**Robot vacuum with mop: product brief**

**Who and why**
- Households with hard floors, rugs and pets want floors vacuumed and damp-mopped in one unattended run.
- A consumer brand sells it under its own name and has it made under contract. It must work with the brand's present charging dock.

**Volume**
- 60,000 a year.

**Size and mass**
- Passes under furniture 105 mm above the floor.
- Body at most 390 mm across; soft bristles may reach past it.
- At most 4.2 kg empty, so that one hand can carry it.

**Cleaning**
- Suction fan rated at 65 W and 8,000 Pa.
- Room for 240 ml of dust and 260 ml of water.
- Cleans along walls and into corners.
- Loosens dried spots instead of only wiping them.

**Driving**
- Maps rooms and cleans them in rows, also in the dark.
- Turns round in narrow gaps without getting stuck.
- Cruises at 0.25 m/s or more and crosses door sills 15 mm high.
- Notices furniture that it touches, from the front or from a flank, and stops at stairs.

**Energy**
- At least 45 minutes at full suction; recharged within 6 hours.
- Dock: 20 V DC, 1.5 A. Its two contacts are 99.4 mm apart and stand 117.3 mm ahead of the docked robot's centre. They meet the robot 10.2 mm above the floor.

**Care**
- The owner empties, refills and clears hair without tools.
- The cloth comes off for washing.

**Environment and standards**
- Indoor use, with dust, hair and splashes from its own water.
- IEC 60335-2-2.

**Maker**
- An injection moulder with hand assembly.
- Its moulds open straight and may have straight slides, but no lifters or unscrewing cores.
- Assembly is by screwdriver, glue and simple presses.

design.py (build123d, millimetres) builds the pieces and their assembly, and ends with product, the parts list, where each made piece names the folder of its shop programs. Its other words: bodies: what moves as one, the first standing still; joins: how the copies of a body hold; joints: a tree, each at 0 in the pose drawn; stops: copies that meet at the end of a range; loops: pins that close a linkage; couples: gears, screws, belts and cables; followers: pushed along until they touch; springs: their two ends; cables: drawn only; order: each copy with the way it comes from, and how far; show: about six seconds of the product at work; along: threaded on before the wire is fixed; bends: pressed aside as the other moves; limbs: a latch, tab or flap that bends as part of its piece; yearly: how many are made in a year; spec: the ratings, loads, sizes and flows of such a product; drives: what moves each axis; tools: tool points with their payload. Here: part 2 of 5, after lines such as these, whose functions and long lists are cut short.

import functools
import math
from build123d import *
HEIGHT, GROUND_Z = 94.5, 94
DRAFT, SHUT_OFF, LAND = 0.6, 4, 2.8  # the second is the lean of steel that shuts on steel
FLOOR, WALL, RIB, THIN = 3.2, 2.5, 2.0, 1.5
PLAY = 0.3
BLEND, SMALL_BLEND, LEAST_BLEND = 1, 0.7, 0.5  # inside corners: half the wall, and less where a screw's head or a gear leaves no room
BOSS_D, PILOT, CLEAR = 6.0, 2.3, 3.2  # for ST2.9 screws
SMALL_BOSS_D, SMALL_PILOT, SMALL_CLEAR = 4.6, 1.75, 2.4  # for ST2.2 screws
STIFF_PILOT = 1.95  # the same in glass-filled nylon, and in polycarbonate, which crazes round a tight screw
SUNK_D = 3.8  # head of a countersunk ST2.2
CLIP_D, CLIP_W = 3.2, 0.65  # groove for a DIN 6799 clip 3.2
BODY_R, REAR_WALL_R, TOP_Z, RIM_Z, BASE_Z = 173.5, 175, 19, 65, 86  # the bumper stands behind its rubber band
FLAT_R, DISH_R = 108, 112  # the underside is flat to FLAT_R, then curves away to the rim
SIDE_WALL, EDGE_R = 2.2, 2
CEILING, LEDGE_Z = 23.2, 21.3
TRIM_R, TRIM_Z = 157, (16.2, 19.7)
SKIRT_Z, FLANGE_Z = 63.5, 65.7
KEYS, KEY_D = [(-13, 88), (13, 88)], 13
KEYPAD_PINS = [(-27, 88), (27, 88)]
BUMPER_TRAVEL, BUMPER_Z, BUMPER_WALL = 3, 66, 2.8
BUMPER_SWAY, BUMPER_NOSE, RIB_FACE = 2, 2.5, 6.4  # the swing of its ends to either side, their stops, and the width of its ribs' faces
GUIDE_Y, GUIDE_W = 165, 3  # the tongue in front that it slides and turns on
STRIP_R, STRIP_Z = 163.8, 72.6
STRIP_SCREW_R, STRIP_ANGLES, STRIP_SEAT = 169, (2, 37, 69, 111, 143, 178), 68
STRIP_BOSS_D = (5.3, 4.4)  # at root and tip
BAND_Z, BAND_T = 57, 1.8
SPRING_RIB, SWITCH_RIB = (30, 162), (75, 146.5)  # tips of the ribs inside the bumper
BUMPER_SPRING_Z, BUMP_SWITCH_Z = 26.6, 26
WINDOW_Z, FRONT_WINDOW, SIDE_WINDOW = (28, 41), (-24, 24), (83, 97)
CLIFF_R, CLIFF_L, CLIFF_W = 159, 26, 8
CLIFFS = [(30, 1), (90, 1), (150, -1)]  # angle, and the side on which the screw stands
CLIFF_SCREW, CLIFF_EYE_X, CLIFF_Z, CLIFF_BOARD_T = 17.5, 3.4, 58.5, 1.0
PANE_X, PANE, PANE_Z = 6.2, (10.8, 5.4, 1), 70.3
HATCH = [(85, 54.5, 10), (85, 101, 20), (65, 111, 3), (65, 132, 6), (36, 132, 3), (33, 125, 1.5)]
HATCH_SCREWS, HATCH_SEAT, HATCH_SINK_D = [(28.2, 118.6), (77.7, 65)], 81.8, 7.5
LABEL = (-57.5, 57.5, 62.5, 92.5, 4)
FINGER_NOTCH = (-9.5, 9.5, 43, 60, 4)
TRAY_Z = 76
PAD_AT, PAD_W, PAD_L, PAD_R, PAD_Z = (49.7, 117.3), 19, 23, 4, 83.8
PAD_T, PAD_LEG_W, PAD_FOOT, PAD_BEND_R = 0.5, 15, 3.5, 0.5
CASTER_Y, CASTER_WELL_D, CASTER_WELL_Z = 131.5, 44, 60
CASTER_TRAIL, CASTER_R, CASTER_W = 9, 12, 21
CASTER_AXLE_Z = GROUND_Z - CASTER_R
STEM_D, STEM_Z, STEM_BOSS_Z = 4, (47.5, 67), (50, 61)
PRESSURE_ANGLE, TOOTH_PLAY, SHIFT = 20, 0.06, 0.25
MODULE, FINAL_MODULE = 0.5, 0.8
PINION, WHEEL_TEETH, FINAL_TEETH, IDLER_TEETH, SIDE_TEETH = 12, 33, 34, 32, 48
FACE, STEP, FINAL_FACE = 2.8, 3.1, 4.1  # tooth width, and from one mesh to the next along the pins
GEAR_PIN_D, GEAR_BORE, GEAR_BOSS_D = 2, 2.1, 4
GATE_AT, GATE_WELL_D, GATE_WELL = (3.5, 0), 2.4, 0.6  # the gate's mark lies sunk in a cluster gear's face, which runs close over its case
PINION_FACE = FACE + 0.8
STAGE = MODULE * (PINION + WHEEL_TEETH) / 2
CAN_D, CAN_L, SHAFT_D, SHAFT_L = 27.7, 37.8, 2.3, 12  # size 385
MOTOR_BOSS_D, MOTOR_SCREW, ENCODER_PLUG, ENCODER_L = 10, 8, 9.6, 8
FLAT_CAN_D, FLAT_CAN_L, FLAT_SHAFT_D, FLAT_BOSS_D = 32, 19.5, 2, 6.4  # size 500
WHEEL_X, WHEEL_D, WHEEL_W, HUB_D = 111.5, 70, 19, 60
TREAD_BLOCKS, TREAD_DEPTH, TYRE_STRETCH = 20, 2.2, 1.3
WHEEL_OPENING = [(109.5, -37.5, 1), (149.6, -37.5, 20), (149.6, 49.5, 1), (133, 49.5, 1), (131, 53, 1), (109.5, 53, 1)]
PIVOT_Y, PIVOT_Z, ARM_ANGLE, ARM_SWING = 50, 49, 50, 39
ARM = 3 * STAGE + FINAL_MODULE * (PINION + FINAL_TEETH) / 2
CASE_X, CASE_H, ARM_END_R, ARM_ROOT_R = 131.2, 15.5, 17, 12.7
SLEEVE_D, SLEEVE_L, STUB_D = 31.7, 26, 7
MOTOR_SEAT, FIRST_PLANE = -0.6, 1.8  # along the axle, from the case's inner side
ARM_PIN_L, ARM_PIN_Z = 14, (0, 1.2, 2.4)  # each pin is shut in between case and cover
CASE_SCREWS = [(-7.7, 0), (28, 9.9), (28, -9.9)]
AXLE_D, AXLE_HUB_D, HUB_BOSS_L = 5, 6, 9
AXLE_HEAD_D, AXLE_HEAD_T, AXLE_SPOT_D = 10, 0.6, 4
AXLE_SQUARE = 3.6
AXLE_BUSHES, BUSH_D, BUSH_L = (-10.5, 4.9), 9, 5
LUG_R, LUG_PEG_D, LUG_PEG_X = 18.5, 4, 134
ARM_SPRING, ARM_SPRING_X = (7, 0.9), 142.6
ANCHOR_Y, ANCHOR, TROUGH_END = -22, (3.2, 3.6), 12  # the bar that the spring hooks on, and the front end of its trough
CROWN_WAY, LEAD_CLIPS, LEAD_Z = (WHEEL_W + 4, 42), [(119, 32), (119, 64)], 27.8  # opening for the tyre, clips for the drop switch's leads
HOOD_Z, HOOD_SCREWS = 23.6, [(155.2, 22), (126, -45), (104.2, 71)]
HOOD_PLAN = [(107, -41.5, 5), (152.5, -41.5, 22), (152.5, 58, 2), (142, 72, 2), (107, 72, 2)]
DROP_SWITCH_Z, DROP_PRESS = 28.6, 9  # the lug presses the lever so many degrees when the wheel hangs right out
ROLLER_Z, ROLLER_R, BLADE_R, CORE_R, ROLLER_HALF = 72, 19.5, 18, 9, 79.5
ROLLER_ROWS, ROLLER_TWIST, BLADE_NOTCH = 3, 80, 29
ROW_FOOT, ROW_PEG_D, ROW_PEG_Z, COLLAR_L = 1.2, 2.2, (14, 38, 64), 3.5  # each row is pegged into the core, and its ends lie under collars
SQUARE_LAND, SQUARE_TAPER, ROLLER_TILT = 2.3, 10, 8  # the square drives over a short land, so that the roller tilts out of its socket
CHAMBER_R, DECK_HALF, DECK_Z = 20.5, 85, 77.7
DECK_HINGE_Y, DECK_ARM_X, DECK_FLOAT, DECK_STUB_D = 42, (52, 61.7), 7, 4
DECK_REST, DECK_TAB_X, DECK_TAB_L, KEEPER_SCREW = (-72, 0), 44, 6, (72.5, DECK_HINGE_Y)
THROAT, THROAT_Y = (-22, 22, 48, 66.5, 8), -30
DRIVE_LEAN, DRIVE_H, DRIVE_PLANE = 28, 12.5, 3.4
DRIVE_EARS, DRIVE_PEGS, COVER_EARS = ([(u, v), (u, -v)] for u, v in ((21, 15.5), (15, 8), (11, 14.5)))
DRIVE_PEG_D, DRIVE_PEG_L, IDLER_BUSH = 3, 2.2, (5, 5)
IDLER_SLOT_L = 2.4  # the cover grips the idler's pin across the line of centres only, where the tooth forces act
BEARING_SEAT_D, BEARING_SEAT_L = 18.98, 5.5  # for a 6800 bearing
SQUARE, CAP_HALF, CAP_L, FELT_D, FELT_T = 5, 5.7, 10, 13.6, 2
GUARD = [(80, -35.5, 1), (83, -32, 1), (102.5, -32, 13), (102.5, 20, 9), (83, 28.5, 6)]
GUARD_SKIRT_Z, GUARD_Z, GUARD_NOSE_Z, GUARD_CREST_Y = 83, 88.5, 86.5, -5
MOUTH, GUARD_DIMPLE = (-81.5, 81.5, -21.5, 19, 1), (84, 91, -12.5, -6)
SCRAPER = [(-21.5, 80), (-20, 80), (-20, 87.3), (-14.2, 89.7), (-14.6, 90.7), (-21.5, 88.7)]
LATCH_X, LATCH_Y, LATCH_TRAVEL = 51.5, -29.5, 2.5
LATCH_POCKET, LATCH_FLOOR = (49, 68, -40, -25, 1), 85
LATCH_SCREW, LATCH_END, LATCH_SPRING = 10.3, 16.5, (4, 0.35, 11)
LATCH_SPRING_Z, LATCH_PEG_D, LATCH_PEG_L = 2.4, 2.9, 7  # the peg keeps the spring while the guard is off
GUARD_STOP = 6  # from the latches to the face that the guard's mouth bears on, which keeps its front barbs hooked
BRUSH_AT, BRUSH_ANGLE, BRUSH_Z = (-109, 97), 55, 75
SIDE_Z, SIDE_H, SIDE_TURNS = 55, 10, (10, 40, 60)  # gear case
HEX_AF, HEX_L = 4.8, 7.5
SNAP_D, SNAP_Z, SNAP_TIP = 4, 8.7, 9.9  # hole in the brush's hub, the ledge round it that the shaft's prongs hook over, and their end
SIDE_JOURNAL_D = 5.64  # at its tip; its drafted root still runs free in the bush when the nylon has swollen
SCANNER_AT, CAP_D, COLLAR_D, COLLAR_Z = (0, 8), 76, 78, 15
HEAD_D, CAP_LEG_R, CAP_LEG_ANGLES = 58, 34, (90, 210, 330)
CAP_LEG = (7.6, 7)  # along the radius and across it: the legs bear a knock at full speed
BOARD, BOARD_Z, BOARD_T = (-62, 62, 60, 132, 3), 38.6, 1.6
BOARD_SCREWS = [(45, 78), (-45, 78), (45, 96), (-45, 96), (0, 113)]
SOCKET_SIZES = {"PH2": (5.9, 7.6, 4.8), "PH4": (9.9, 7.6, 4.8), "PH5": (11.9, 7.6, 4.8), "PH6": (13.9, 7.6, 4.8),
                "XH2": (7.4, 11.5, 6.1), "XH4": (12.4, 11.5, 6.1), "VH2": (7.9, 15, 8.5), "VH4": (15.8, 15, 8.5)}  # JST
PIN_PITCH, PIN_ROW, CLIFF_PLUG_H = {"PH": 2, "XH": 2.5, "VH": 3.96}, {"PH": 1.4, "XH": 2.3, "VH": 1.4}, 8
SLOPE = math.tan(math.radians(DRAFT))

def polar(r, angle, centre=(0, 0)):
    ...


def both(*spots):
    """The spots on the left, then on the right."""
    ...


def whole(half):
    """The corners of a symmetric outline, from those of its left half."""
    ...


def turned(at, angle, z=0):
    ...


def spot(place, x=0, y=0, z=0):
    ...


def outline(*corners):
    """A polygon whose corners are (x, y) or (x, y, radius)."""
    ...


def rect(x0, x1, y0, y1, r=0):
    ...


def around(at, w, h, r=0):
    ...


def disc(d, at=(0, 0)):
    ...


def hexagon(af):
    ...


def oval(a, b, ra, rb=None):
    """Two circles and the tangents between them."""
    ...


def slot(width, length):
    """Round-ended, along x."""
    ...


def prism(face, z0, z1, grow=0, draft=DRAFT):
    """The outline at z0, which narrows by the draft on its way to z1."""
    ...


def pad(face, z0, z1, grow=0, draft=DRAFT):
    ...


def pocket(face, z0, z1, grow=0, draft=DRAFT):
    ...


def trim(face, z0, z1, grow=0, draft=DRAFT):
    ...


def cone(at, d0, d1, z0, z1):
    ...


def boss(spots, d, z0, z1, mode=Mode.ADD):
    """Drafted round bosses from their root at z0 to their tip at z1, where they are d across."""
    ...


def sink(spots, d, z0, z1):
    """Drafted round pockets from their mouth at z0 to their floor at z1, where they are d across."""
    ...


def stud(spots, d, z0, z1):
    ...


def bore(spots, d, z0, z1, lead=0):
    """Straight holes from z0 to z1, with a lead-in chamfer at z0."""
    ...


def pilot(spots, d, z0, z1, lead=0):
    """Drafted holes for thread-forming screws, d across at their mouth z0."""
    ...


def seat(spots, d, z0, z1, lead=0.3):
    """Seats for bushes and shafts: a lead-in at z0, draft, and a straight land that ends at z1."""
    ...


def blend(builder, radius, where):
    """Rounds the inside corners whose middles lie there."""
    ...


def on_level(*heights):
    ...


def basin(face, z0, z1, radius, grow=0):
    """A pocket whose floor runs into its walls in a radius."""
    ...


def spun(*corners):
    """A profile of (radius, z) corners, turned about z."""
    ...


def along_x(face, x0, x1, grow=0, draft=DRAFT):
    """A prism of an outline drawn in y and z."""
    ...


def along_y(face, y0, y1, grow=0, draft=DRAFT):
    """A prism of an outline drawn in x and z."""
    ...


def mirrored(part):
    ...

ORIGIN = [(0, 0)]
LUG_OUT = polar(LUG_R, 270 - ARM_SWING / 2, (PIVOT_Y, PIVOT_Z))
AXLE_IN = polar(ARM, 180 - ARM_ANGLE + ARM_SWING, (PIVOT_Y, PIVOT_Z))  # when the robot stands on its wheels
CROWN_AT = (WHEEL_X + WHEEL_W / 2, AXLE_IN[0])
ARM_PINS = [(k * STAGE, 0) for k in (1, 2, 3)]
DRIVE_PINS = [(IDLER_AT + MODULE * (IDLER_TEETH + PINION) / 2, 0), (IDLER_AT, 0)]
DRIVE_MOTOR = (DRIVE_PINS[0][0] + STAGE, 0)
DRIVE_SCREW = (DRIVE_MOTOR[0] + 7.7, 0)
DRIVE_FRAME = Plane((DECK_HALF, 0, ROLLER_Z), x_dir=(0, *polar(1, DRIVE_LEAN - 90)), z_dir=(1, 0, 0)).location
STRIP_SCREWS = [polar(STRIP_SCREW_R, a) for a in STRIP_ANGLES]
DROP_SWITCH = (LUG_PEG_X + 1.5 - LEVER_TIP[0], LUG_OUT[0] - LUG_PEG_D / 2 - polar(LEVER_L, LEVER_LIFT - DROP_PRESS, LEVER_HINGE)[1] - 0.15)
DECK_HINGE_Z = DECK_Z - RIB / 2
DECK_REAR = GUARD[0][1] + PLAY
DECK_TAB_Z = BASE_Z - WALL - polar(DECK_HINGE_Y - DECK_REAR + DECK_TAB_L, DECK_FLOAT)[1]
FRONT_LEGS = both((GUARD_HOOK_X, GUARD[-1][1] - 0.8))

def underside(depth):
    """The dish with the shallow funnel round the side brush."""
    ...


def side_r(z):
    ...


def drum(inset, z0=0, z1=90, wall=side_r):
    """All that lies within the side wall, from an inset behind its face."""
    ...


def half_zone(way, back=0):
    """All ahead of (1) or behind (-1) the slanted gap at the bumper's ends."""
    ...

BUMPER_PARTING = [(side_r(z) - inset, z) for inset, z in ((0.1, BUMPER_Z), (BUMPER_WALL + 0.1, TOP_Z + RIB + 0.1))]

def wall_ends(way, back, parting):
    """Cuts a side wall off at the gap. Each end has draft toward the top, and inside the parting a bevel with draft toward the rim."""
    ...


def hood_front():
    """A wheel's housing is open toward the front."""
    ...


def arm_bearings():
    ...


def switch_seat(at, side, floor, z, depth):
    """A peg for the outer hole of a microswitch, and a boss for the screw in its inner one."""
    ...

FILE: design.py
def make_keypad():
    """Start and home keys on one web."""
    with BuildPart() as keypad:
        pad(oval(*KEYPAD_PINS, 10), CEILING, CEILING + 1.2, draft=0)
        boss(KEYS, KEY_D - 0.2, CEILING, TRIM_Z[0] - 0.4)
        boss(KEYS, 4, CEILING, BOARD_Z - BOARD_T - 7.5)
        bore(KEYPAD_PINS, 3, CEILING, CEILING + 2)
    return keypad.part


def make_scanner_cap():
    """Roof on three legs over the laser head."""
    with BuildPart() as cap:
        add(spun((0, GROUND_Z - HEIGHT), (CAP_D / 2 - 0.1, GROUND_Z - HEIGHT, 2.5), (CAP_D / 2, 5), (CAP_D / 2 - RIB, 5), (CAP_D / 2 - RIB - 0.1, 2.2, 0.6), (0, 2.2)))
        with Locations(*[turned(polar(CAP_LEG_R, a), a) for a in CAP_LEG_ANGLES]):
            pad(around((0, 0), *CAP_LEG, 2), 1.5, COLLAR_Z)
            pilot(ORIGIN, PILOT, COLLAR_Z, 2.2, 0.4)
    return cap.part


def make_hatch():
    plan, screws = outline(*whole(HATCH)), both(*HATCH_SCREWS)
    with BuildPart() as hatch:
        add(underside(0))
        add(underside(RIB), mode=Mode.SUBTRACT)
        with BuildPart(mode=Mode.ADD):
            boss(screws, HATCH_SINK_D + 3, BASE_Z, HATCH_SEAT - THIN)
            for at in both(PAD_AT):
                pad(around(at, PAD_W, PAD_L, PAD_R), BASE_Z, PAD_Z - 2.2, 7.5)
            add(underside(RIB / 2), mode=Mode.INTERSECT)
        for at in both(PAD_AT):  # a level frame round each charging pad, which holds down its feet
            window = around(at, PAD_W, PAD_L, PAD_R)
            pocket(window, BASE_Z + 0.5, PAD_Z - 0.4, 7, 52)
            pad(window, PAD_Z - 0.4, TRAY_Z + PAD_T + 0.05, 2.9)
            pocket(window, TRAY_Z, BASE_Z, 0.4)
        pad(rect(FINGER_NOTCH[0] - 2, FINGER_NOTCH[1] + 2, HATCH[0][1] + 0.3, HATCH[0][1] + 1.9), BASE_Z - 1, TRAY_Z + 3)  # lip for the finger
        trim(plan, TRAY_Z, BASE_Z + 1)
        sink([(0, CASTER_Y)], CASTER_WELL_D + 0.2, BASE_Z, TRAY_Z)
        pocket(rect(*LABEL), BASE_Z, BASE_Z - 0.4, draft=0)
        sink([(0, (LABEL[2] + LABEL[3]) / 2)], 3, BASE_Z, BASE_Z - 0.8)
        sink(screws, HATCH_SINK_D, BASE_Z, HATCH_SEAT)
        bore(screws, CLEAR, HATCH_SEAT, TRAY_Z)
    return hatch.part


def make_charging_pad():
    """A plate on two legs, whose feet lie under the hatch."""
    edge, drop, outer = PAD_W / 2, PAD_Z - TRAY_Z, PAD_BEND_R + PAD_T
    leg = [(edge + PAD_FOOT, PAD_T - drop), (edge, PAD_T - drop, PAD_BEND_R), (edge, 0, outer)]
    back = [(edge - PAD_T, -PAD_T, PAD_BEND_R), (edge - PAD_T, -drop, outer), (edge + PAD_FOOT, -drop)]
    section = outline(*whole(leg), *whole(back[::-1])[::-1])
    with BuildPart() as contact:
        pad(around((0, 0), PAD_W - 2 * outer, PAD_L, PAD_R - outer), -PAD_T, 0, draft=0)
        add(along_y(section, -PAD_LEG_W / 2, PAD_LEG_W / 2, 0, 0))
    return contact.part


def make_battery_cushion():
    with BuildPart() as cushion:
        pad(around((0, 0), 30, 30, 2), 0, 2, draft=0)
    return cushion.part


def make_keeper():
    """Closes a bearing of the deck or the trough of a bumper spring."""
    with BuildPart() as keeper:
        pad(rect(-3.5, 12, -4, 4, 1.5), 0, RIB, draft=0)
        bore(ORIGIN, CLEAR, 0, RIB)
    return keeper.part


# ---------------------------------------------------------------- bumper and cliff sensors


def window_cutters(grow=0):
    return [along_y(rect(*FRONT_WINDOW, *WINDOW_Z, 3), BODY_R + 12, BODY_R - 8, grow + 0.2), along_x(rect(*SIDE_WINDOW, *WINDOW_Z, 3), -BODY_R - 12, -138, grow + 0.4)]


def make_bumper():
    lip = STRIP_R - 0.5
    with BuildPart() as bumper:
        add(spun((lip, TOP_Z), (side_r(TOP_Z), TOP_Z, EDGE_R), (side_r(BUMPER_Z), BUMPER_Z), (side_r(BUMPER_Z) - BUMPER_WALL, BUMPER_Z),
                 (side_r(TOP_Z + RIB) - BUMPER_WALL, TOP_Z + RIB), (lip, TOP_Z + RIB)).rotate(Axis.Z, -90))
        wall_ends(1, 0, BUMPER_PARTING)
        with BuildPart(mode=Mode.ADD):  # bosses for the strip, and ribs for the springs and switches
            add([cone(at, *STRIP_BOSS_D, TOP_Z + 1, BUMPER_Z) for at in STRIP_SCREWS])
            for angle in STRIP_ANGLES:
                with Locations(turned(polar(STRIP_SCREW_R + 2, angle), angle)):
                    pad(around((0, 0), 4, 2.6), TOP_Z + 1, BUMPER_Z)
            for x, y in both(SPRING_RIB, SWITCH_RIB):
                pad(rect(x - RIB_FACE / 2, x + RIB_FACE / 2, y - 0.05, y + THIN), TOP_Z + 1, BUMP_SWITCH_Z + 5)
                with BuildPart(mode=Mode.ADD):  # a ramp leads the spring or the lever onto the face as the bumper is lowered
                    pad(rect(x - WALL / 2, x + WALL / 2, y - 1, y + 15), TOP_Z + 1, BUMP_SWITCH_Z + 17)
                    ramp = outline((y + 1, TOP_Z), (y + 1, BUMP_SWITCH_Z + 4), (y + 0.2, BUMP_SWITCH_Z + 4), (y + 0.2, BUMP_SWITCH_Z + 5), (y + 6, BUMP_SWITCH_Z + 18), (y + 16, BUMP_SWITCH_Z + 18), (y + 16, TOP_Z))
                    add(along_x(ramp, x - WALL, x + WALL, 0, 0), mode=Mode.INTERSECT)
            pad(oval((0, GUIDE_Y), (0, BODY_R), GUIDE_W / 2), TOP_Z + 1, CEILING + 1)
            for x, y in both(STRIP_SCREWS[0]):
                pad(oval((x, y), (x - math.copysign(BUMPER_NOSE, x), y), STRIP_BOSS_D[0] / 2 + 0.01), TOP_Z + 1, CEILING + 2)
            add(drum(1), mode=Mode.INTERSECT)
        pilot(STRIP_SCREWS, SMALL_PILOT, BUMPER_Z, BUMPER_Z - 12)
        add(window_cutters(), mode=Mode.SUBTRACT)
    return bumper.part


def pane(which):
    with BuildPart() as window:
        add(drum(0.1))
        add(drum(SIDE_WALL - 0.1), mode=Mode.SUBTRACT)
        add(window_cutters(-0.1)[which], mode=Mode.INTERSECT)
    return window.part


def make_front_window():
    return pane(0)


def make_side_window():
    return pane(1)


def strip_notches():
    """Where the strip makes way for the cliff sensors and the side brush: angle, half length, reach."""
    return [(a, CLIFF_L / 2 + (8 if a == 90 else 4.2), 168.4) for a, _ in CLIFFS] + [(137.5, 9, 167)]


def make_bumper_strip():
    """A sloping rim with a bead along its inner edge, cored from below."""
    edge, low = side_r(BUMPER_Z), STRIP_SEAT + 0.2
    notches = [turned((0, 0), a - 90) * outline(*whole([(half + 4, STRIP_R - 4), (half - 1, reach, 2)])) for a, half, reach in strip_notches()]
    with BuildPart() as channel:
        add(spun((edge - SIDE_WALL - 0.5, BUMPER_Z), (edge - SIDE_WALL - 0.6, BUMPER_Z + 1.2), (STRIP_R + 1.8, STRIP_Z - 3), (STRIP_R + 1.6, BUMPER_Z)).rotate(Axis.Z, -90))
        trim(half_zone(1), BUMPER_Z, BASE_Z, -RIB)
        for notch in notches:
            pocket(notch, BASE_Z, BUMPER_Z - 1, THIN + 0.2)
        sink(STRIP_SCREWS, 6.2, BASE_Z, BUMPER_Z)
    with BuildPart() as strip:
        add(spun((STRIP_R, BUMPER_Z), (STRIP_R + 0.1, STRIP_Z + 0.1), (STRIP_R + 0.5, STRIP_Z + 0.45), (STRIP_R + 1.4, STRIP_Z + 0.1), (STRIP_R + 1.8, STRIP_Z - 0.8),
                 (edge - 0.6, low + 0.3), (edge - 0.03, low - 0.6), (edge, BUMPER_Z)).rotate(Axis.Z, -90))
        trim(half_zone(1), BUMPER_Z - 1, BASE_Z, -0.2)
        with BuildPart(mode=Mode.ADD):  # the bead follows the notches
            for notch in notches:
                pad(notch, BUMPER_Z, BASE_Z, THIN - 0.1)
            add(spun((STRIP_R + 0.3, BUMPER_Z), (STRIP_R + 0.4, STRIP_Z + 0.6), (edge - 1.6, low + 1.3), (edge - 1.5, BUMPER_Z)).rotate(Axis.Z, -90), mode=Mode.INTERSECT)
        _, half, reach = strip_notches()[1]
        with BuildPart(mode=Mode.ADD):  # lip ahead of the caster
            add(along_y(outline(*whole([(half + 2.2, BUMPER_Z + 1), (half + 2, low + 1), (half - 2, STRIP_Z + 2, 2)])), reach - 1, reach + 3, 0, 0))
            trim(rect(-30, 30, reach - 2, reach + RIB), BUMPER_Z, BASE_Z)
        add(channel.part, mode=Mode.SUBTRACT)
        for notch in notches:
            pocket(notch, BASE_Z, BUMPER_Z - 1, 0.2)
        sink(STRIP_SCREWS, 4.5, BASE_Z, STRIP_SEAT)
        bore(STRIP_SCREWS, SMALL_CLEAR, STRIP_SEAT, BUMPER_Z)
    return strip.part


def make_bumper_band():
    outer = BODY_R + BAND_T
    with BuildPart() as band:
        add(spun((side_r(BAND_Z), BAND_Z), (outer, BAND_Z, 1.3), (outer, BUMPER_Z, 1.3), (side_r(BUMPER_Z), BUMPER_Z)).rotate(Axis.Z, -90))
        trim(half_zone(1, -3), 0, BASE_Z, draft=0)
    return band.part


def make_cliff_holder():
    """A black block whose face follows the underside. Sender and receiver have a tunnel each, and the web between them runs from the board out past the panes."""
    plan, tilt = around((0, 0), CLIFF_L, CLIFF_W, 1.5), math.degrees(math.asin((CLIFF_R - FLAT_R) / DISH_R))
    face = polar(DISH_R, 90 - tilt)[1] + BASE_Z - DISH_R - 0.6
    with BuildPart() as holder:
        pad(plan, SKIRT_Z, BASE_Z)
        split(bisect_by=Plane(Pos(0, 0, face) * Rot(-tilt, 0, 0)), keep=Keep.BOTTOM)
        pad(rect(-CLIFF_L / 2 - 1.2, CLIFF_L / 2 + 1.2, -CLIFF_W / 2, CLIFF_W / 2, 1.5), SKIRT_Z, CLIFF_Z)
        for at in both((PANE_X, 0)):
            pocket(around(at, *PANE[:2], 0.8), face + 3, PANE_Z, 0.12)
            pocket(around(at, *PANE[:2], 0.8), CLIFF_Z, PANE_Z, -0.3)
    return holder.part


def make_cliff_window():
    with BuildPart() as window:
        pad(around((0, 0), *PANE[:2], 0.8), 0, PANE[2], draft=0)
    return window.part


def make_cliff_board():
    with BuildPart() as board:
        pad(rect(-CLIFF_L / 2 - 1, CLIFF_SCREW + 3.5, -CLIFF_W / 2, CLIFF_W / 2, 1), 0, CLIFF_BOARD_T, draft=0)
        bore([(CLIFF_SCREW, 0)], SMALL_CLEAR, 0, CLIFF_BOARD_T)
    return board.part


def make_main_board():
    with BuildPart() as board:
        pad(rect(*BOARD), 0, BOARD_T, draft=0)
        bore(BOARD_SCREWS, SMALL_CLEAR, 0, BOARD_T)
        for kind in ("VH2", "VH4"):  # holes for the power sockets' pins
            with Locations(*[BOARD_FRAME.inverse() * frame * Pos(PIN_ROW["VH"] - SOCKET_SIZES[kind][1], 0, 0) for frame in sockets(kind)]), GridLocations(0, PIN_PITCH["VH"], 1, int(kind[2])):
                Hole(1.7 / 2, BOARD_T)
    return board.part


# ---------------------------------------------------------------- caster


def make_caster_body():
    """A dome with a pocket for the roller, whose pin snaps into two cheeks."""
    r, foot, top, half = CASTER_WELL_D / 2 - 2.5, CASTER_WELL_Z + 3, CASTER_AXLE_Z + 3, CASTER_W / 2 + 0.5
    dome = lambda t: spun((0, foot - t), (r - t, foot - t), (r - t - 0.2, top - 10, 8), (r - t - 6, top - t, 3), (0, top - t))
    nest, floor = rect(-half, half, -30, CASTER_R - CASTER_TRAIL + 1, 2), STEM_Z[1]
    with BuildPart() as body:
        add(dome(0))
        with BuildPart(mode=Mode.SUBTRACT):
            add(dome(1.7))
            pocket(nest, top + 1, floor - RIB, 1.9)
        for at in both((half + 1.7, -CASTER_TRAIL)):
            pad(around(at, 3.5, 7.4, 0.8), top - 9.5, top + 0.5)
        pocket(nest, top + 1, floor, 0.2)
        add(along_x(disc(3, (-CASTER_TRAIL, CASTER_AXLE_Z)), -half - 2.2, half + 2.2, 0, 0), mode=Mode.SUBTRACT)
        pocket(around((0, -CASTER_TRAIL), 2 * half + 4.4, 2.7), top + 1, CASTER_AXLE_Z, draft=0)
        boss(ORIGIN, 2 * STEM_D, floor - 1, STEM_BOSS_Z[1] + 0.1)
        bore(ORIGIN, STEM_D - 0.1, floor, STEM_BOSS_Z[1], 0.3)
    return body.part


def make_caster_roller():
    half, end = CASTER_W / 2, CASTER_R - 2.2
    with BuildPart() as roller:
        with BuildSketch(Plane.XZ):
            with BuildLine():
                ThreePointArc((end, -half), (CASTER_R, 0), (end, half))
                Polyline((end, half), (1.7, half), (1.58, 0), (1.7, -half), (end, -half))
            make_face()
        revolve(axis=Axis.Z)
        for way in (1, -1):  # cored from both ends
            add(spun((3.4, way * half), (end - 1.6, way * half), (end - 1.2 - 0.6, way * 1), (3.6, way * 1)), mode=Mode.SUBTRACT)
    return roller.part


def stem_profile():
    length, r = STEM_Z[1] - STEM_Z[0], STEM_D / 2
    return [(0, 0), (r - 0.3, 0), (r, 0.3), (r, length), (3.3, length), (3.5, length + 0.2), (3.5, length + 1.1), (3.3, length + 1.3), (0, length + 1.3)]


CLIP_GROOVE = (CLIP_D, STEM_BOSS_Z[0] - STEM_Z[0] - 0.1 - CLIP_W, STEM_BOSS_Z[0] - STEM_Z[0] - 0.1)


def make_caster_stem():
    d, low, high = CLIP_GROOVE
    with BuildPart() as stem:
        add(spun(*stem_profile()))
        add(spun((d / 2, low), (STEM_D, low), (STEM_D, high), (d / 2, high)), mode=Mode.SUBTRACT)
    return stem.part


# ---------------------------------------------------------------- gears


@functools.cache
def teeth(count, module, shift):
    """An involute spur outline with a tooth on +x."""
    angle = math.radians(PRESSURE_ANGLE)
    pitch, involute = module * count / 2, lambda a: math.tan(a) - a
    base, root, tip = pitch * math.cos(angle), pitch - module * (1.25 - shift), pitch + module * (shift + (0.9 if count == PINION else 1))
    half = lambda r: math.degrees((math.pi / 2 + 2 * shift * math.tan(angle) - TOOTH_PLAY / module) / count + involute(angle) - involute(math.acos(base / max(r, base))))
    foot = base if base > root + 0.2 else root
    edges = []
    for k in range(count):
        flank = lambda way, n=k: [polar(r, 360 * n / count + way * half(r)) for r in (root, foot, (foot + tip) / 2, tip)]
        up, down = flank(-1), flank(1)[::-1]
        edges += [Edge.make_line(*up[:2])] if foot > root else []
        edges += [Edge.make_three_point_arc(*up[1:]), Edge.make_line(up[3], down[0]), Edge.make_three_point_arc(*down[:3])]
        edges += [Edge.make_line(*down[2:])] if foot > root else []
        edges.append(Edge.make_line(down[3], flank(-1, k + 1)[0]))
    return Face(Wire(edges))

def meshed(angle, count, toward, mate):
    """The angle of a gear with mate teeth that lies toward that direction from one of count teeth at this angle."""
    return toward + 180 + 180 / mate - (angle - toward) * count / mate


def pinion(shaft):
    with BuildPart() as gear:
        extrude(teeth(PINION, MODULE, SHIFT), PINION_FACE)
        bore(ORIGIN, shaft - 0.04, 0, PINION_FACE, 0.2)
    return gear.part


def make_motor_pinion():
    return pinion(SHAFT_D)


def make_side_pinion():
    return pinion(FLAT_SHAFT_D)


def cluster(module, face):
    with BuildPart() as gear:
        extrude(teeth(WHEEL_TEETH, MODULE, -SHIFT), FACE)
        extrude(teeth(PINION, module, SHIFT), STEP + face)
        add(spun((5.2 if module == MODULE else 6, FACE - 0.8), (6.6, FACE - 0.8), (6.7, FACE), (5.1 if module == MODULE else 5.9, FACE)), mode=Mode.SUBTRACT)
        bore(ORIGIN, GEAR_BORE, 0, STEP + face, 0.2)
        pocket(disc(GATE_WELL_D, GATE_AT), 0, GATE_WELL, draft=15)
    return gear.part


def make_cluster_gear():
    return cluster(MODULE, FACE)


def make_second_gear():
    """The same teeth in glass-filled nylon, for the wheel's higher torque."""
    return cluster(MODULE, FACE)


def make_third_gear():
    return cluster(FINAL_MODULE, FINAL_FACE)


def make_axle_gear():
    with BuildPart() as gear:
        extrude(teeth(FINAL_TEETH, FINAL_MODULE, -SHIFT), FINAL_FACE)
        add(spun((4.6, 2.2), (10.2, 2.2), (10.4, FINAL_FACE), (4.4, FINAL_FACE)), mode=Mode.SUBTRACT)
        square = around((0, 0), AXLE_SQUARE - 0.04, AXLE_SQUARE - 0.04)
        pocket(square, 0, FINAL_FACE, draft=0)
        pocket(square, 0, 0.3, 0.3, 45)
    return gear.part


def make_idler_gear():
    """Its pin bears twice the tooth force, so it runs on a sintered bush."""
    d, length = IDLER_BUSH
    with BuildPart() as gear:
        extrude(teeth(IDLER_TEETH, MODULE, -SHIFT), FACE)
        boss(ORIGIN, d + 3, 1, length)
        seat(ORIGIN, d - 0.06, length, 0)
    return gear.part


def make_socket_gear():
    """Runs in a 6800 bearing and takes the roller's square end."""
    low = DRIVE_PLANE + STEP
    with BuildPart() as gear:
        extrude(Pos(0, 0, low) * teeth(WHEEL_TEETH, MODULE, SHIFT), FACE)
        stud(ORIGIN, 10.04, 5.5 - LAND, low)
        boss(ORIGIN, 10.04 - 2 * SLOPE * (5.2 - LAND), 5.5 - LAND, 0.3)
        stud(ORIGIN, 12, 5.5, low)
        boss(ORIGIN, 4, low + 1, DRIVE_H + 0.3)
        pocket(around((0, 0), SQUARE + 0.4, SQUARE + 0.4, 0.4), 0, low)
        pocket(around((0, 0), SQUARE + 0.4, SQUARE + 0.4, 0.4), 0.2, 0.7, 0.35, 35)
        bore(ORIGIN, 1.6, DRIVE_H + 0.3, low + 1.5)
    return gear.part


def make_side_gear():
    """The last gear of the side brush, in one with its shaft and hexagon, whose split end snaps into the brush."""
    low, tip, r = SIDE_Z + 0.4 + 2 * STEP, BRUSH_Z + SNAP_TIP, SNAP_D / 2
    with BuildPart() as gear:
        extrude(Pos(0, 0, low) * teeth(SIDE_TEETH, MODULE, -SHIFT), FACE)
        stud(ORIGIN, 8, low, SIDE_Z + SIDE_H + 0.4)
        boss(ORIGIN, SIDE_JOURNAL_D, SIDE_Z + SIDE_H, BRUSH_Z)
        boss(ORIGIN, 3.9, low, SIDE_Z + 0.5)
        pad(hexagon(HEX_AF), BRUSH_Z, BRUSH_Z + HEX_L)
        add(Pos(0, 0, BRUSH_Z) * spun((0, HEX_L - 1), (r - 0.1, HEX_L - 1), (r - 0.1, SNAP_Z), (r + 0.25, SNAP_Z + 0.35), (r + 0.25, SNAP_Z + 0.6), (r - 0.3, SNAP_TIP), (0, SNAP_TIP)))
        sink(ORIGIN, 1.3, tip, low + 2)
        pocket(rect(-0.5, 0.5, -4, 4), tip, BRUSH_Z + 1.5)  # splits the end into two prongs
    return gear.part


# ---------------------------------------------------------------- wheel module


def make_tyre():
    """Two rows of blocks, half a pitch apart."""
    r, pitch, bore_r = WHEEL_D / 2, 360 / TREAD_BLOCKS, HUB_D / 2 - TYRE_STRETCH / 2
    groove = outline(polar(r + 1, -0.24 * pitch), polar(r - TREAD_DEPTH, -0.16 * pitch), polar(r - TREAD_DEPTH, 0.16 * pitch), polar(r + 1, 0.24 * pitch))
    with BuildPart() as tyre:
        add(spun((bore_r - SLOPE * WHEEL_W, 0), (r - 0.3, 0, 0.8), (r, WHEEL_W / 2), (r - 0.3, WHEEL_W, 0.8), (bore_r, WHEEL_W)))
        for end, start in ((0, 0), (WHEEL_W, pitch / 2)):
            with PolarLocations(0, TREAD_BLOCKS, start):
                pocket(groove, end, WHEEL_W / 2)
        with PolarLocations(HUB_D / 2, 4, 45):  # keyways
            pocket(rect(-2, 1.1, -1.5, 1.5), WHEEL_W, 2, 0.1)
    return tyre.part


def make_wheel_hub():
    with BuildPart() as hub:
        pad(disc(HUB_D), WHEEL_W, 0)
        with PolarLocations(HUB_D / 2 - 0.3, 4, 45):  # keys
            pad(around((0, 0), 2.4, 2.8), WHEEL_W, 2.1)
        pocket(disc(HUB_D - 4.8), WHEEL_W, WALL, draft=1.2)
        pad(disc(AXLE_HUB_D + 4.8), 1, HUB_BOSS_L, draft=1.2)
        with PolarLocations(HUB_D / 4 + 1.2, 6):  # spokes
            pad(around((0, 0), HUB_D / 2 - 5, THIN), 1, HUB_BOSS_L - 1)
        blend(hub, BLEND, lambda p: math.hypot(p.X, p.Y) < HUB_D / 2 - 2 and p.Z < HUB_BOSS_L - 2)
        seat(ORIGIN, AXLE_HUB_D - 0.1, 0, HUB_BOSS_L - 3, 0.4)
        sink(ORIGIN, AXLE_HUB_D - 0.1, HUB_BOSS_L, HUB_BOSS_L - 3)
    return hub.part


AXLE_JOURNAL_D = AXLE_D - 0.04
AXLE_GROOVE, AXLE_SHOULDER = (CASE_X - WHEEL_X + z for z in (AXLE_BUSHES[1] + BUSH_L + 0.1, FIRST_PLANE + 3 * STEP))  # from under the head
AXLE_L = AXLE_SHOULDER + FINAL_FACE


def make_axle():
    """Knurled for the hub, grooved for a clip and squared for the gear; only its head shows."""
    hub, journal, a = AXLE_HUB_D, AXLE_JOURNAL_D, HUB_BOSS_L
    with BuildPart() as axle:
        add(spun((0, -AXLE_HEAD_T), (AXLE_HEAD_D / 2 - 0.2, -AXLE_HEAD_T), (AXLE_HEAD_D / 2, 0.2 - AXLE_HEAD_T), (AXLE_HEAD_D / 2, 0), (hub / 2, 0), (hub / 2, a - 0.3), (hub / 2 - 0.3, a),
                 (journal / 2, a), (journal / 2, AXLE_L - 0.5), (journal / 2 - 0.5, AXLE_L), (0, AXLE_L)))
        add(Pos(0, 0, AXLE_GROOVE) * spun((CLIP_D / 2, 0), (journal, 0), (journal, CLIP_W), (CLIP_D / 2, CLIP_W)), mode=Mode.SUBTRACT)
        add(cone((0, 0), AXLE_SPOT_D, 0, -AXLE_HEAD_T, AXLE_SPOT_D / 2 - AXLE_HEAD_T), mode=Mode.SUBTRACT)
        with PolarLocations(0, 4):
            pocket(rect(AXLE_SQUARE / 2, journal, -journal, journal), AXLE_SHOULDER, AXLE_L, draft=0)
    return axle.part


def arm_plan():
    return oval((0, 0), (ARM, 0), ARM_ROOT_R, ARM_END_R)


def make_arm_case():
    """The swinging gear case, with a sleeve round the motor that is its inner journal. It is the same on both sides."""
    axle, motor_screws = [(ARM, 0)], [(0, MOTOR_SCREW), (0, -MOTOR_SCREW)]
    with BuildPart() as case:
        pad(arm_plan(), 0, CASE_H)
        pad(disc(SLEEVE_D), THIN, -SLEEVE_L)
        pad(rect(-SLEEVE_D / 2 - 1.6, -SLEEVE_D / 2 + 1, -1.3, 1.3), THIN, WHEEL_OPENING[0][0] - CASE_X)  # takes the end thrust
        basin(arm_plan(), CASE_H, THIN, LEAST_BLEND, -THIN)
        basin(disc(CAN_D + 0.2), -SLEEVE_L, MOTOR_SEAT, SMALL_BLEND, (SLEEVE_L + MOTOR_SEAT) * SLOPE)
        bore(ORIGIN, MOTOR_BOSS_D + 0.1, MOTOR_SEAT, THIN)
        bore(motor_screws, 2.8, MOTOR_SEAT, THIN)
        for k, at in enumerate(ARM_PINS):
            boss([at], GEAR_BOSS_D, 1, FIRST_PLANE + k * STEP - 0.1)
            bore([at], GEAR_PIN_D - 0.02, FIRST_PLANE + k * STEP - 0.1, ARM_PIN_Z[k], 0.2)
        inner, outer = AXLE_BUSHES[0], AXLE_BUSHES[1] + BUSH_L
        boss(axle, BUSH_D + 3.6, 1, inner)
        boss(axle, BUSH_D + 3.6, 1, outer)
        seat(axle, BUSH_D - 0.06, inner, inner + BUSH_L)
        seat(axle, BUSH_D - 0.06, outer, outer - BUSH_L)
        sink(axle, BUSH_D - 1.6, inner, outer)
        boss(CASE_SCREWS, SMALL_BOSS_D - 0.2, 1, CASE_H)
        blend(case, LEAST_BLEND, lambda p: on_level(THIN)(p) and p.X > ARM_PINS[1][0] - STAGE / 2 or on_level(0)(p) and p.X > SLEEVE_D)
        pilot(CASE_SCREWS, STIFF_PILOT, CASE_H, CASE_H - 10)
    return case.part


def make_left_arm_cover():
    """Closes the gear case, and carries the outer journal and the spring's lug."""
    lug, top = polar(LUG_R, 90 + ARM_ANGLE - ARM_SWING / 2), CASE_H + THIN
    with BuildPart() as cover:
        pad(arm_plan(), CASE_H, top, -CASE_H * SLOPE)
        pad(oval((0, 0), lug, 8, 3.6), CASE_H, top)
        chamfer(cover.faces().sort_by(Axis.Z)[-1].outer_wire().edges(), 0.5)
        boss([lug], LUG_PEG_D, CASE_H, LUG_PEG_X - CASE_X)
        stud(ORIGIN, STUB_D + 3, top, top + 1.8)
        stud(ORIGIN, STUB_D, top, top + 4.8)
        sink(ORIGIN, STUB_D - 3.4, CASE_H, top + 3.4)
        for k, at in enumerate(ARM_PINS):
            end = FIRST_PLANE + (k + 1) * STEP + (FACE if k < 2 else FINAL_FACE) + 0.15
            boss([at], GEAR_BOSS_D, top - 1, end)
            bore([at], GEAR_PIN_D - 0.02, end, ARM_PIN_Z[k] + ARM_PIN_L + 0.05, 0.2)
        add(cone((ARM, 0), 4, 3, top, top - 0.5), mode=Mode.SUBTRACT)
        bore(CASE_SCREWS, SMALL_CLEAR, top, CASE_H, (SUNK_D - SMALL_CLEAR) / 2)
    return cover.part


def make_right_arm_cover():
    with BuildPart() as cover:
        add(mirror(make_left_arm_cover(), about=Plane.XZ, mode=Mode.PRIVATE))
    return cover.part


def spring_way():
    """The slot through which the spring is hooked on, once the housing is screwed down."""
    half = ARM_SPRING[0] / 2 + 0.7
    return prism(rect(ARM_SPRING_X - half, ARM_SPRING_X + half, ANCHOR_Y - 6.5, LUG_OUT[0] + 5), HOOD_Z - 1, LUG_OUT[1] + ANCHOR[1] / 2)


def trough_front():
    """The room under the roof ahead of the spring's trough, whose end leans for the mould to shut on."""
    top = HOOD_Z + WALL
    return prism(rect(ARM_SPRING_X - 12, ARM_SPRING_X + 12, TROUGH_END, PIVOT_Y), top, PIVOT_Z, draft=-SHUT_OFF)


def hood(side):
    """The housing over a wheel: the arm's upper bearings, its inner stop, the spring's anchor and the drop switch."""
    plan, roof = outline(*HOOD_PLAN), HOOD_Z + WALL
    half, low = ARM_SPRING[0] / 2 + 0.7 + RIB, LUG_OUT[1] + ANCHOR[1] / 2
    with BuildPart() as housing:
        pad(plan, PIVOT_Z, HOOD_Z, 0.3)
        for at in HOOD_SCREWS:
            pad(disc(8.4, at), PIVOT_Z, PIVOT_Z - WALL, draft=0)
        basin(plan, PIVOT_Z, roof, SMALL_BLEND, -WALL + PLAY)
        pocket(hood_front(), PIVOT_Z, roof, draft=SHUT_OFF)
        for at in HOOD_SCREWS:  # room for the screws' heads
            add(cone(at, 6, 6.5, PIVOT_Z - WALL, HOOD_Z), mode=Mode.SUBTRACT)
        bore(HOOD_SCREWS, CLEAR, PIVOT_Z, PIVOT_Z - WALL)
        add(arm_bearings(), mode=Mode.SUBTRACT)
        pocket(around(CROWN_AT, *CROWN_WAY, 2), HOOD_Z, roof + SMALL_BLEND, draft=0)
        pad(around((LUG_PEG_X + 2, AXLE_IN[0] - 5), WALL, 10), roof - 1, AXLE_IN[1] - ARM_END_R - 0.12)
        with BuildPart(mode=Mode.ADD):  # the trough keeps the spring in line, and its hooks in place
            pad(rect(ARM_SPRING_X - half, HOOD_PLAN[1][0] - 3.4, ANCHOR_Y - 8.5, TROUGH_END + 2, 1), roof - 1, low)
            add(trough_front(), mode=Mode.SUBTRACT)
        add(spring_way(), mode=Mode.SUBTRACT)
        pad(around((ARM_SPRING_X, ANCHOR_Y), 2 * half - RIB, ANCHOR[0]), low, low - ANCHOR[1])
        boss([(x + way * 1.55, y) for x, y in LEAD_CLIPS for way in (1, -1)], 2, roof - 1, LEAD_Z + 2.4)
        pad(around((DROP_SWITCH[0], DROP_SWITCH[1] + 0.4), 11, 3.2), roof - 1, DROP_SWITCH_Z)
        switch_seat(DROP_SWITCH, 1, roof - 1, DROP_SWITCH_Z, DROP_SWITCH_Z - HOOD_Z)
    return housing.part if side > 0 else mirrored(housing.part)


def make_left_wheel_housing():
    return hood(1)


def make_right_wheel_housing():
    return hood(-1)


# ---------------------------------------------------------------- brush deck


def chamber(grow):
    """The trough round the roller."""
    r = CHAMBER_R + grow
    half = DECK_HALF - WALL + 1.5 * grow
    with BuildPart() as trough:
        add(along_x(oval((0, ROLLER_Z), (0, ROLLER_Z + 20), r, r + 0.8), -half - 1, half + 1, 0, 0))
        trim(around((0, 0), 2 * half, 60), DECK_Z, ROLLER_Z - r - 1)
    return trough.part


def throat_cutter():
    return along_y(rect(*THROAT), THROAT_Y - 12, -4, -RIB + 0.3)


def drive_holes():
    """For the gear case's two screws and two pegs, in the deck's end."""
    return [DRIVE_FRAME * cone(at, d, d - taper * depth, 0, -depth) for spots, d, taper, depth in ((DRIVE_EARS, SMALL_PILOT, 2 * SLOPE, 8.2), (DRIVE_PEGS, DRIVE_PEG_D + 0.06, 0, 3)) for at in spots]


def make_deck():
    """Floats on two stubs at its front; it carries the roller, its drive, the guard and the latches."""
    flange, rear = DECK_Z - RIB, DECK_REAR
    ears = [spot(DRIVE_FRAME, *at)[1:] for at in DRIVE_EARS]
    cap_end = -DECK_HALF - CAP_L - 0.2
    with BuildPart() as deck:
        add(chamber(RIB))
        pad(rect(-DECK_HALF - 1, DECK_HALF + 1, -CHAMBER_R - 4, DECK_HINGE_Y - 9, 1), flange, DECK_Z, draft=0)
        blend(deck, BLEND, lambda p: on_level(flange)(p) and abs(p.X) < 1)
        pad(rect(cap_end - RIB, -DECK_HALF + 1, -CAP_HALF - 2.2, CAP_HALF + 2.2), DECK_Z, ROLLER_Z - CAP_HALF - RIB)
        blend(deck, SMALL_BLEND, lambda p: p.X < -DECK_HALF and abs(p.Y) < CAP_HALF + 3 and p.Z < flange - 1)
        for y, z in ears:
            pad(rect(DECK_HALF - WALL, DECK_HALF + 2, y - 4.6, y + 4.6), flange + 1, z - 4, 0.2)
            pad(rect(DECK_HALF - 9.5, DECK_HALF - 1, y - 2.4, y + 2.4), flange + 1, z - 2.6, 0.2)
        add(along_y(rect(*THROAT), 0, THROAT_Y, 0.3))
        blend(deck, SMALL_BLEND, lambda p: abs(p.X) < THROAT[1] + 1 and p.Y < -CHAMBER_R / 2 and p.Z < THROAT[3] + 1)
        for side in (1, -1):
            span = lambda a, b: sorted((side * a, side * b))
            pad(rect(*span(*DECK_ARM_X), 25, DECK_HINGE_Y), flange, DECK_Z, draft=0)
            add(along_x(disc(DECK_STUB_D, (DECK_HINGE_Y, DECK_HINGE_Z)), *span(DECK_ARM_X[0], DECK_ARM_X[1] + 5), 0, 0))
            pad(rect(*span(DECK_ARM_X[1] - RIB, DECK_ARM_X[1]), DECK_HINGE_Y - 3, DECK_HINGE_Y + 4), flange, DECK_Z, draft=0)
            pad(rect(*span(DECK_TAB_X - 4, DECK_HALF - 3.5), rear, -CHAMBER_R - 1), flange, DECK_Z, draft=0)
            pad(rect(*span(DECK_TAB_X - 4, DECK_TAB_X + 4), rear, rear + WALL), flange + 1, DECK_TAB_Z, draft=0)  # lower stop
            pad(rect(*span(DECK_TAB_X - 3.2, DECK_TAB_X + 3.2), rear - DECK_TAB_L, rear + WALL), DECK_TAB_Z, DECK_TAB_Z - RIB, draft=0)
            wall = LATCH_X + LATCH_END + LATCH_SPRING[2]
            pad(rect(*span(LATCH_X - 1, wall + RIB), rear, LATCH_Y + GUARD_STOP), DECK_Z - 1, DECK_Z + 3)
            pocket(rect(*span(LATCH_X - 2, LATCH_X + LATCH_END + 3), LATCH_Y - 4.2, LATCH_Y + 4.2), DECK_Z, DECK_Z + 4, draft=0)
            pocket(rect(*span(LATCH_X, wall), LATCH_Y - 2.4, LATCH_Y + 2.4), DECK_Z, DECK_Z + 4, draft=0)
        latch_screws = both((LATCH_X + LATCH_SCREW, LATCH_Y))
        stud(latch_screws, 4.2, DECK_Z, DECK_Z + 2.2)
        boss(latch_screws, SMALL_BOSS_D, DECK_Z - 1, DECK_Z - 5)
        pilot(latch_screws, SMALL_PILOT, DECK_Z + 2.2, DECK_Z - 5)
        add(chamber(0), mode=Mode.SUBTRACT)
        blend(deck, BLEND, lambda p: abs(abs(p.X) - DECK_HALF + WALL) < 0.5 and abs(p.Y) < CHAMBER_R + 0.5 and p.Z > ROLLER_Z - CHAMBER_R - 0.5)
        add(throat_cutter(), mode=Mode.SUBTRACT)
        pocket(rect(cap_end, -DECK_HALF, -CAP_HALF - 0.15, CAP_HALF + 0.15), DECK_Z, ROLLER_Z - CAP_HALF - 0.05, 0.1)
        for at in both((DECK_HALF, 0)):  # notches for the roller's ends
            pocket(around(at, 8, 9), DECK_Z, ROLLER_Z - 4.5)
        for at in FRONT_LEGS:
            pocket(around((at[0], at[1] - 0.4), 10.6, 2.8), flange, DECK_Z, draft=0)
        split(bisect_by=Plane.YZ.offset(DECK_HALF), keep=Keep.BOTTOM)
        add(drive_holes(), mode=Mode.SUBTRACT)
    return deck.part


def drive_plan():
    with BuildSketch() as plan:
        add([oval((0, 0), DRIVE_MOTOR, 11.3, ARM_ROOT_R), oval(*COVER_EARS, 3.2)])
    return plan.sketch.face()


def make_roller_gear_case():
    motor_screws = [(DRIVE_MOTOR[0], way * MOTOR_SCREW) for way in (1, -1)]
    with BuildPart() as case:
        pad(drive_plan(), 0, DRIVE_H)
        pad(oval(*DRIVE_EARS, 3.2), 0, WALL)
        add([Pos(*at, 0) * spun((0, 0), (DRIVE_PEG_D / 2, 0), (DRIVE_PEG_D / 2, 0.4 - DRIVE_PEG_L), (DRIVE_PEG_D / 2 - 0.4, -DRIVE_PEG_L), (0, -DRIVE_PEG_L)) for at in DRIVE_PEGS])
        pocket(oval((0, 0), DRIVE_MOTOR, 11.3, ARM_ROOT_R), DRIVE_H, RIB, -THIN - 0.1)
        boss(ORIGIN, 21.4, 1, DRIVE_PLANE + STEP - 0.3)
        bore(ORIGIN, BEARING_SEAT_D, 0, BEARING_SEAT_L, 0.3)
        bore(ORIGIN, 16.6, 5, DRIVE_PLANE + STEP)
        bore([DRIVE_MOTOR], MOTOR_BOSS_D + 0.1, 0, RIB)
        bore(motor_screws, 2.8, 0, RIB)
        for k, at in enumerate(DRIVE_PINS):
            boss([at], GEAR_BOSS_D - 0.5 * k, 1, DRIVE_PLANE + k * STEP - 0.1)
            bore([at], GEAR_PIN_D - 0.02, DRIVE_PLANE + k * STEP - 0.1, 1, 0.2)
        boss([DRIVE_SCREW], SMALL_BOSS_D - 0.2, 1, DRIVE_H)
        pilot([*COVER_EARS, DRIVE_SCREW], STIFF_PILOT, DRIVE_H, 2.5)
        bore(DRIVE_EARS, SMALL_CLEAR, WALL, 0)
    return case.part


def make_roller_gear_cover():
    top, end = DRIVE_H + THIN, DRIVE_PLANE + STEP + FACE + 0.15
    with BuildPart() as cover:
        pad(drive_plan(), DRIVE_H, top, -DRIVE_H * SLOPE, 0)
        boss(DRIVE_PINS[:1], GEAR_BOSS_D, top - 1, end)
        bore(DRIVE_PINS[:1], GEAR_PIN_D - 0.02, end, top - 0.95, 0.2)
        with Locations(DRIVE_PINS[1]):
            face, grip = end - FACE + IDLER_BUSH[1], slot(GEAR_PIN_D - 0.02, IDLER_SLOT_L)
            boss(ORIGIN, IDLER_SLOT_L + 2, top - 1, face)
            pocket(grip, face, top - 0.95, draft=0)
            pocket(grip, face, face + 0.2, 0.2, 45)
        boss(ORIGIN, 7.4, top - 1, end)
        bore(ORIGIN, 4.2, end, top - 1, 0.3)
        bore([*COVER_EARS, DRIVE_SCREW], SMALL_CLEAR, top, DRIVE_H, (SUNK_D - SMALL_CLEAR) / 2)
    return cover.part


def roller_bores():
    r, end = CORE_R - 1.7, ROLLER_HALF + 12
    return [spun((0, way), (r - SLOPE * (ROLLER_HALF - 1), way, BLEND), (r + 12 * SLOPE, way * end), (0, way * end)) for way in (1, -1)]


def row_pegs():
    """Where the pegs of a row meet the core's face; they all point along the row's x."""
    return [(*polar(CORE_R, ROLLER_TWIST * (z / (ROLLER_HALF - 1) - 0.5)), way * z) for way in (1, -1) for z in ROW_PEG_Z]


def pegs(above, depth):
    return [along_x(disc(ROW_PEG_D, (y, z)), x + above, x - depth, 0, 0) for x, y, z in row_pegs()]


def roller_tube():
    with BuildPart() as tube:
        Cylinder(CORE_R, 2 * ROLLER_HALF)
        add(roller_bores(), mode=Mode.SUBTRACT)
    return tube.part


def make_roller_core():
    with BuildPart() as core:
        add(roller_tube())
        with PolarLocations(0, 2 * ROLLER_ROWS):
            add(pegs(1, 5), mode=Mode.SUBTRACT)
    return core.part


def chevron(section):
    """A section that winds from the middle of the roller toward both ends."""
    wing = Solid.extrude_linear_with_rotation(Rot(0, 0, -ROLLER_TWIST / 2) * section, (0, 0, 0), (0, 0, ROLLER_HALF - 1), ROLLER_TWIST)
    return [wing, wing.mirror(Plane.XY)]


def row_section(reach, root_half, tip_half):
    """A fin on a foot that lies on the core."""
    foot, spread = CORE_R + ROW_FOOT, 16
    low = [polar(CORE_R, a) for a in (spread, 0, -spread)]
    rim = [low[2], polar(foot, -spread), (foot + 0.3, -root_half), (reach, -tip_half), (reach, tip_half), (foot + 0.3, root_half), polar(foot, spread), low[0]]
    return Face(Wire([Edge.make_three_point_arc(*low), *[Edge.make_line(a, b) for a, b in zip(rim, rim[1:])]]))


def collar_rooms():
    """At each end of a row only its foot runs on, under the collar."""
    inner, start = CORE_R + ROW_FOOT + 0.05, ROLLER_HALF - COLLAR_L - 0.2
    return [spun((inner, way * start), (ROLLER_R, way * start), (ROLLER_R, way * ROLLER_HALF), (inner, way * ROLLER_HALF)).rotate(Axis.Z, 200) for way in (1, -1)]


def make_roller_blade():
    with BuildPart() as blade:
        add(chevron(row_section(BLADE_R, 0.8, 0.6)))
        add(pegs(0.6, 2.4))
        add(collar_rooms(), mode=Mode.SUBTRACT)
        for z in (BLADE_NOTCH, -BLADE_NOTCH):
            add(spun((CORE_R + 3, z - 2), (ROLLER_R, z - 2), (ROLLER_R, z + 2), (CORE_R + 3, z + 2)).rotate(Axis.Z, 200), mode=Mode.SUBTRACT)
    return blade.part


def make_bristle_row():
    """Bought as a strip of nylon tufts."""
    tufts, pitch = 20, (ROLLER_HALF - COLLAR_L - 2.2) / 20
    with BuildPart() as row:
        add(chevron(row_section(CORE_R + 2.2, 1.9, 1.8)))
        add(pegs(0.6, 2.4))
        add(collar_rooms(), mode=Mode.SUBTRACT)
        for k in range(-tufts, tufts + 1):
            with Locations(turned((0, 0), ROLLER_TWIST * (abs(k) * pitch / (ROLLER_HALF - 1) - 0.5), k * pitch) * Rot(0, 90, 0)):
                add(cone((0, 0), 2, 3.6, CORE_R + 1.6, ROLLER_R - 0.1))
    return row.part


def roller_end():
    """A plug for the core with a disc that keeps hair from the bearing, and a collar over the rows' ends; z = 0 is the core's end."""
    with BuildPart() as end:
        pad(disc(2 * CORE_R + 6), 0, THIN, draft=0)
        pad(disc(2 * CORE_R + 6), 0, -COLLAR_L)
        sink(ORIGIN, 2 * (CORE_R + ROW_FOOT + 0.1), -COLLAR_L, 0)
        pad(disc(2 * CORE_R - 3.4 - 0.06), 0, -8)
        sink(ORIGIN, 2 * CORE_R - 7, -8, -0.5)
    return end.part


def make_roller_drive_end():
    with BuildPart() as end:
        add(roller_end())
        stud(ORIGIN, 7.6, THIN, THIN + 3)
        square, socket = around((0, 0), SQUARE, SQUARE, 0.8), DECK_HALF - ROLLER_HALF
        pad(square, THIN, socket + SQUARE_LAND, 0.1)
        pad(square, socket + SQUARE_LAND, socket + 5.5, 0.1 - (socket + SQUARE_LAND - THIN) * SLOPE, SQUARE_TAPER)
        sink(ORIGIN, 2, -1, socket - 1)
    return end.part


def make_roller_idle_end():
    with BuildPart() as end:
        add(roller_end())
        stud(ORIGIN, 7.6, THIN, THIN + 3)
        boss(ORIGIN, 6.4, 0, -3)
        bore(ORIGIN, 2.95, THIN + 3, -2, 0.3)
    return end.part


def make_roller_cap():
    """Holds the bush of the idle end, and lies in the deck under the guard."""
    with BuildPart() as cap:
        pad(around((0, 0), 2 * CAP_HALF, 2 * CAP_HALF, 2.5), CAP_L, 0)
        seat(ORIGIN, 5.94, 0, 6)
        bore(ORIGIN, 4.4, 0, CAP_L - THIN)
    return cap.part


def make_felt_seal():
    with BuildPart() as felt:
        pad(disc(FELT_D), 0, FELT_T, draft=0)
        bore(ORIGIN, 7.5, 0, FELT_T)
    return felt.part


def guard_crown(depth):
    """The guard's face slopes down toward the front."""
    front = GUARD[-1][1]
    return along_x(outline((-45, 60), (front + 3, 60), (front + 3, GUARD_NOSE_Z - depth), (GUARD_CREST_Y, GUARD_Z - depth), (-45, GUARD_Z - depth)), -110, 110, 0, 0)


def make_guard():
    mouth = rect(*MOUTH)
    soft = outline(*whole([(x, y, r + 2) if r > 2 else (x, y) for x, y, r in GUARD]))
    x0, x1, y0, y1, r = LATCH_POCKET
    with BuildPart() as guard:
        pad(soft, GUARD_SKIRT_Z, GUARD_Z - 2.4)
        pad(soft, GUARD_Z - 2.4, GUARD_Z, -(GUARD_Z - 2.4 - GUARD_SKIRT_Z) * SLOPE, 35)
        add(guard_crown(0), mode=Mode.INTERSECT)
        with BuildPart(mode=Mode.SUBTRACT):
            pad(soft, GUARD_SKIRT_Z, GUARD_Z, -1.9)
            add(guard_crown(RIB), mode=Mode.INTERSECT)
        with BuildPart(mode=Mode.ADD):
            pad(mouth, GUARD_Z, DECK_Z, RIB)
            add(guard_crown(1), mode=Mode.INTERSECT)
        blend(guard, BLEND, lambda p: GUARD_SKIRT_Z + 1.7 < p.Z < GUARD_Z - 1.9)
        with BuildPart(mode=Mode.ADD):
            pad(rect(-DECK_HALF - CAP_L + 1, MOUTH[0] - 1, -1, 1), GUARD_Z, DECK_Z)  # holds the roller's cap
            for side in (1, -1):
                pad(rect(*sorted((side * (x0 - RIB), side * (x1 + 10))), GUARD[0][1] + 1.3, MOUTH[2] - 1), GUARD_Z, LATCH_FLOOR - 1.8)
            for at in FRONT_LEGS:
                pad(around(at, 10, 1.5), GUARD_NOSE_Z - 1, DECK_Z - 5)
            add(guard_crown(1), mode=Mode.INTERSECT)
        for x, y in FRONT_LEGS:  # barbs under the deck's flange
            add(along_x(outline((y, DECK_Z - RIB - 0.05), (y + 1.8, DECK_Z - RIB - 0.05), (y + 1.8, DECK_Z - RIB - 0.6), (y + 0.4, DECK_Z - 5), (y, DECK_Z - 5)), x - 4, x + 4, 0, 0))
        pocket(mouth, DECK_Z, GUARD_Z + 1, 0.1)
        add(along_x(disc(FELT_D + 0.8, (0, ROLLER_Z)), 1 - DECK_HALF, DECK_HALF - 1, 0, 0), mode=Mode.SUBTRACT)
        for side in (1, -1):
            span = lambda a, b: sorted((side * a, side * b))
            pocket(rect(*span(x0, x1), y0, y1, r), GUARD_Z + 1, LATCH_FLOOR)
            pocket(rect(*span(LATCH_X - 0.2, LATCH_X + 4.4 + LATCH_TRAVEL), LATCH_Y - 3.3, LATCH_Y + 3.3), GUARD_SKIRT_Z - 1, LATCH_FLOOR + 1, draft=0)
            pocket(rect(*span(MOUTH[1] + 7.5, 110), -40, GUARD_CREST_Y + 12), GUARD_Z + 1, GUARD_Z - 0.6, draft=0)  # skids
            pocket(rect(*span(*GUARD_DIMPLE[:2]), *GUARD_DIMPLE[2:]), GUARD_Z + 1, GUARD_Z - 0.4, draft=0)
            pocket(rect(*span(MOUTH[1], MOUTH[1] + 1), -40, MOUTH[2] + 1), GUARD_Z + 1, GUARD_Z - 0.5, draft=0)
    return guard.part


def make_scraper():
    with BuildPart() as scraper:
        add(along_x(outline(*SCRAPER), MOUTH[0] + 1, MOUTH[1] - 1, 0, 0))
    return scraper.part


def latch_flanks():
    """The sides of a latch's hook lean, as its mould shuts on them."""
    return prism(around((0, 0), 20, 6.6), 0, GUARD_Z - DECK_Z + 1, draft=SHUT_OFF)


def make_guard_latch():
    """Slides on the deck; its knob comes through the guard and hooks over it. z = 0 lies on the deck."""
    hook, top = LATCH_FLOOR - DECK_Z + 0.05, GUARD_Z - DECK_Z + 0.3
    with BuildPart() as latch:
        pad(rect(0, LATCH_END, -4, 4), 0, 1.9, draft=0)
        pad(rect(0.4, 3.8, -3, 3), 1, top)
        add(along_y(outline((0.8, 1.9), (0, 1.9), (-0.1, hook), (-1.8, hook), (-1.8, hook + 1), (0.1, top), (0.8, top)), -4, 4, 0, 0) & latch_flanks())
        pad(rect(LATCH_END - RIB, LATCH_END, -2.2, 2.2), 1, 4.6, draft=0)
        with Locations(Pos(LATCH_END, 0, LATCH_SPRING_Z) * Rot(0, 90, 0)):
            add(spun((0, 0), (LATCH_PEG_D / 2, 0), (LATCH_PEG_D / 2, LATCH_PEG_L - 1), (LATCH_PEG_D / 2 - 0.4, LATCH_PEG_L), (0, LATCH_PEG_L)))
        pocket(oval((LATCH_SCREW - LATCH_TRAVEL + 0.1, 0), (LATCH_SCREW - 0.1, 0), 2.2), 0, 2, draft=0)
    return latch.part
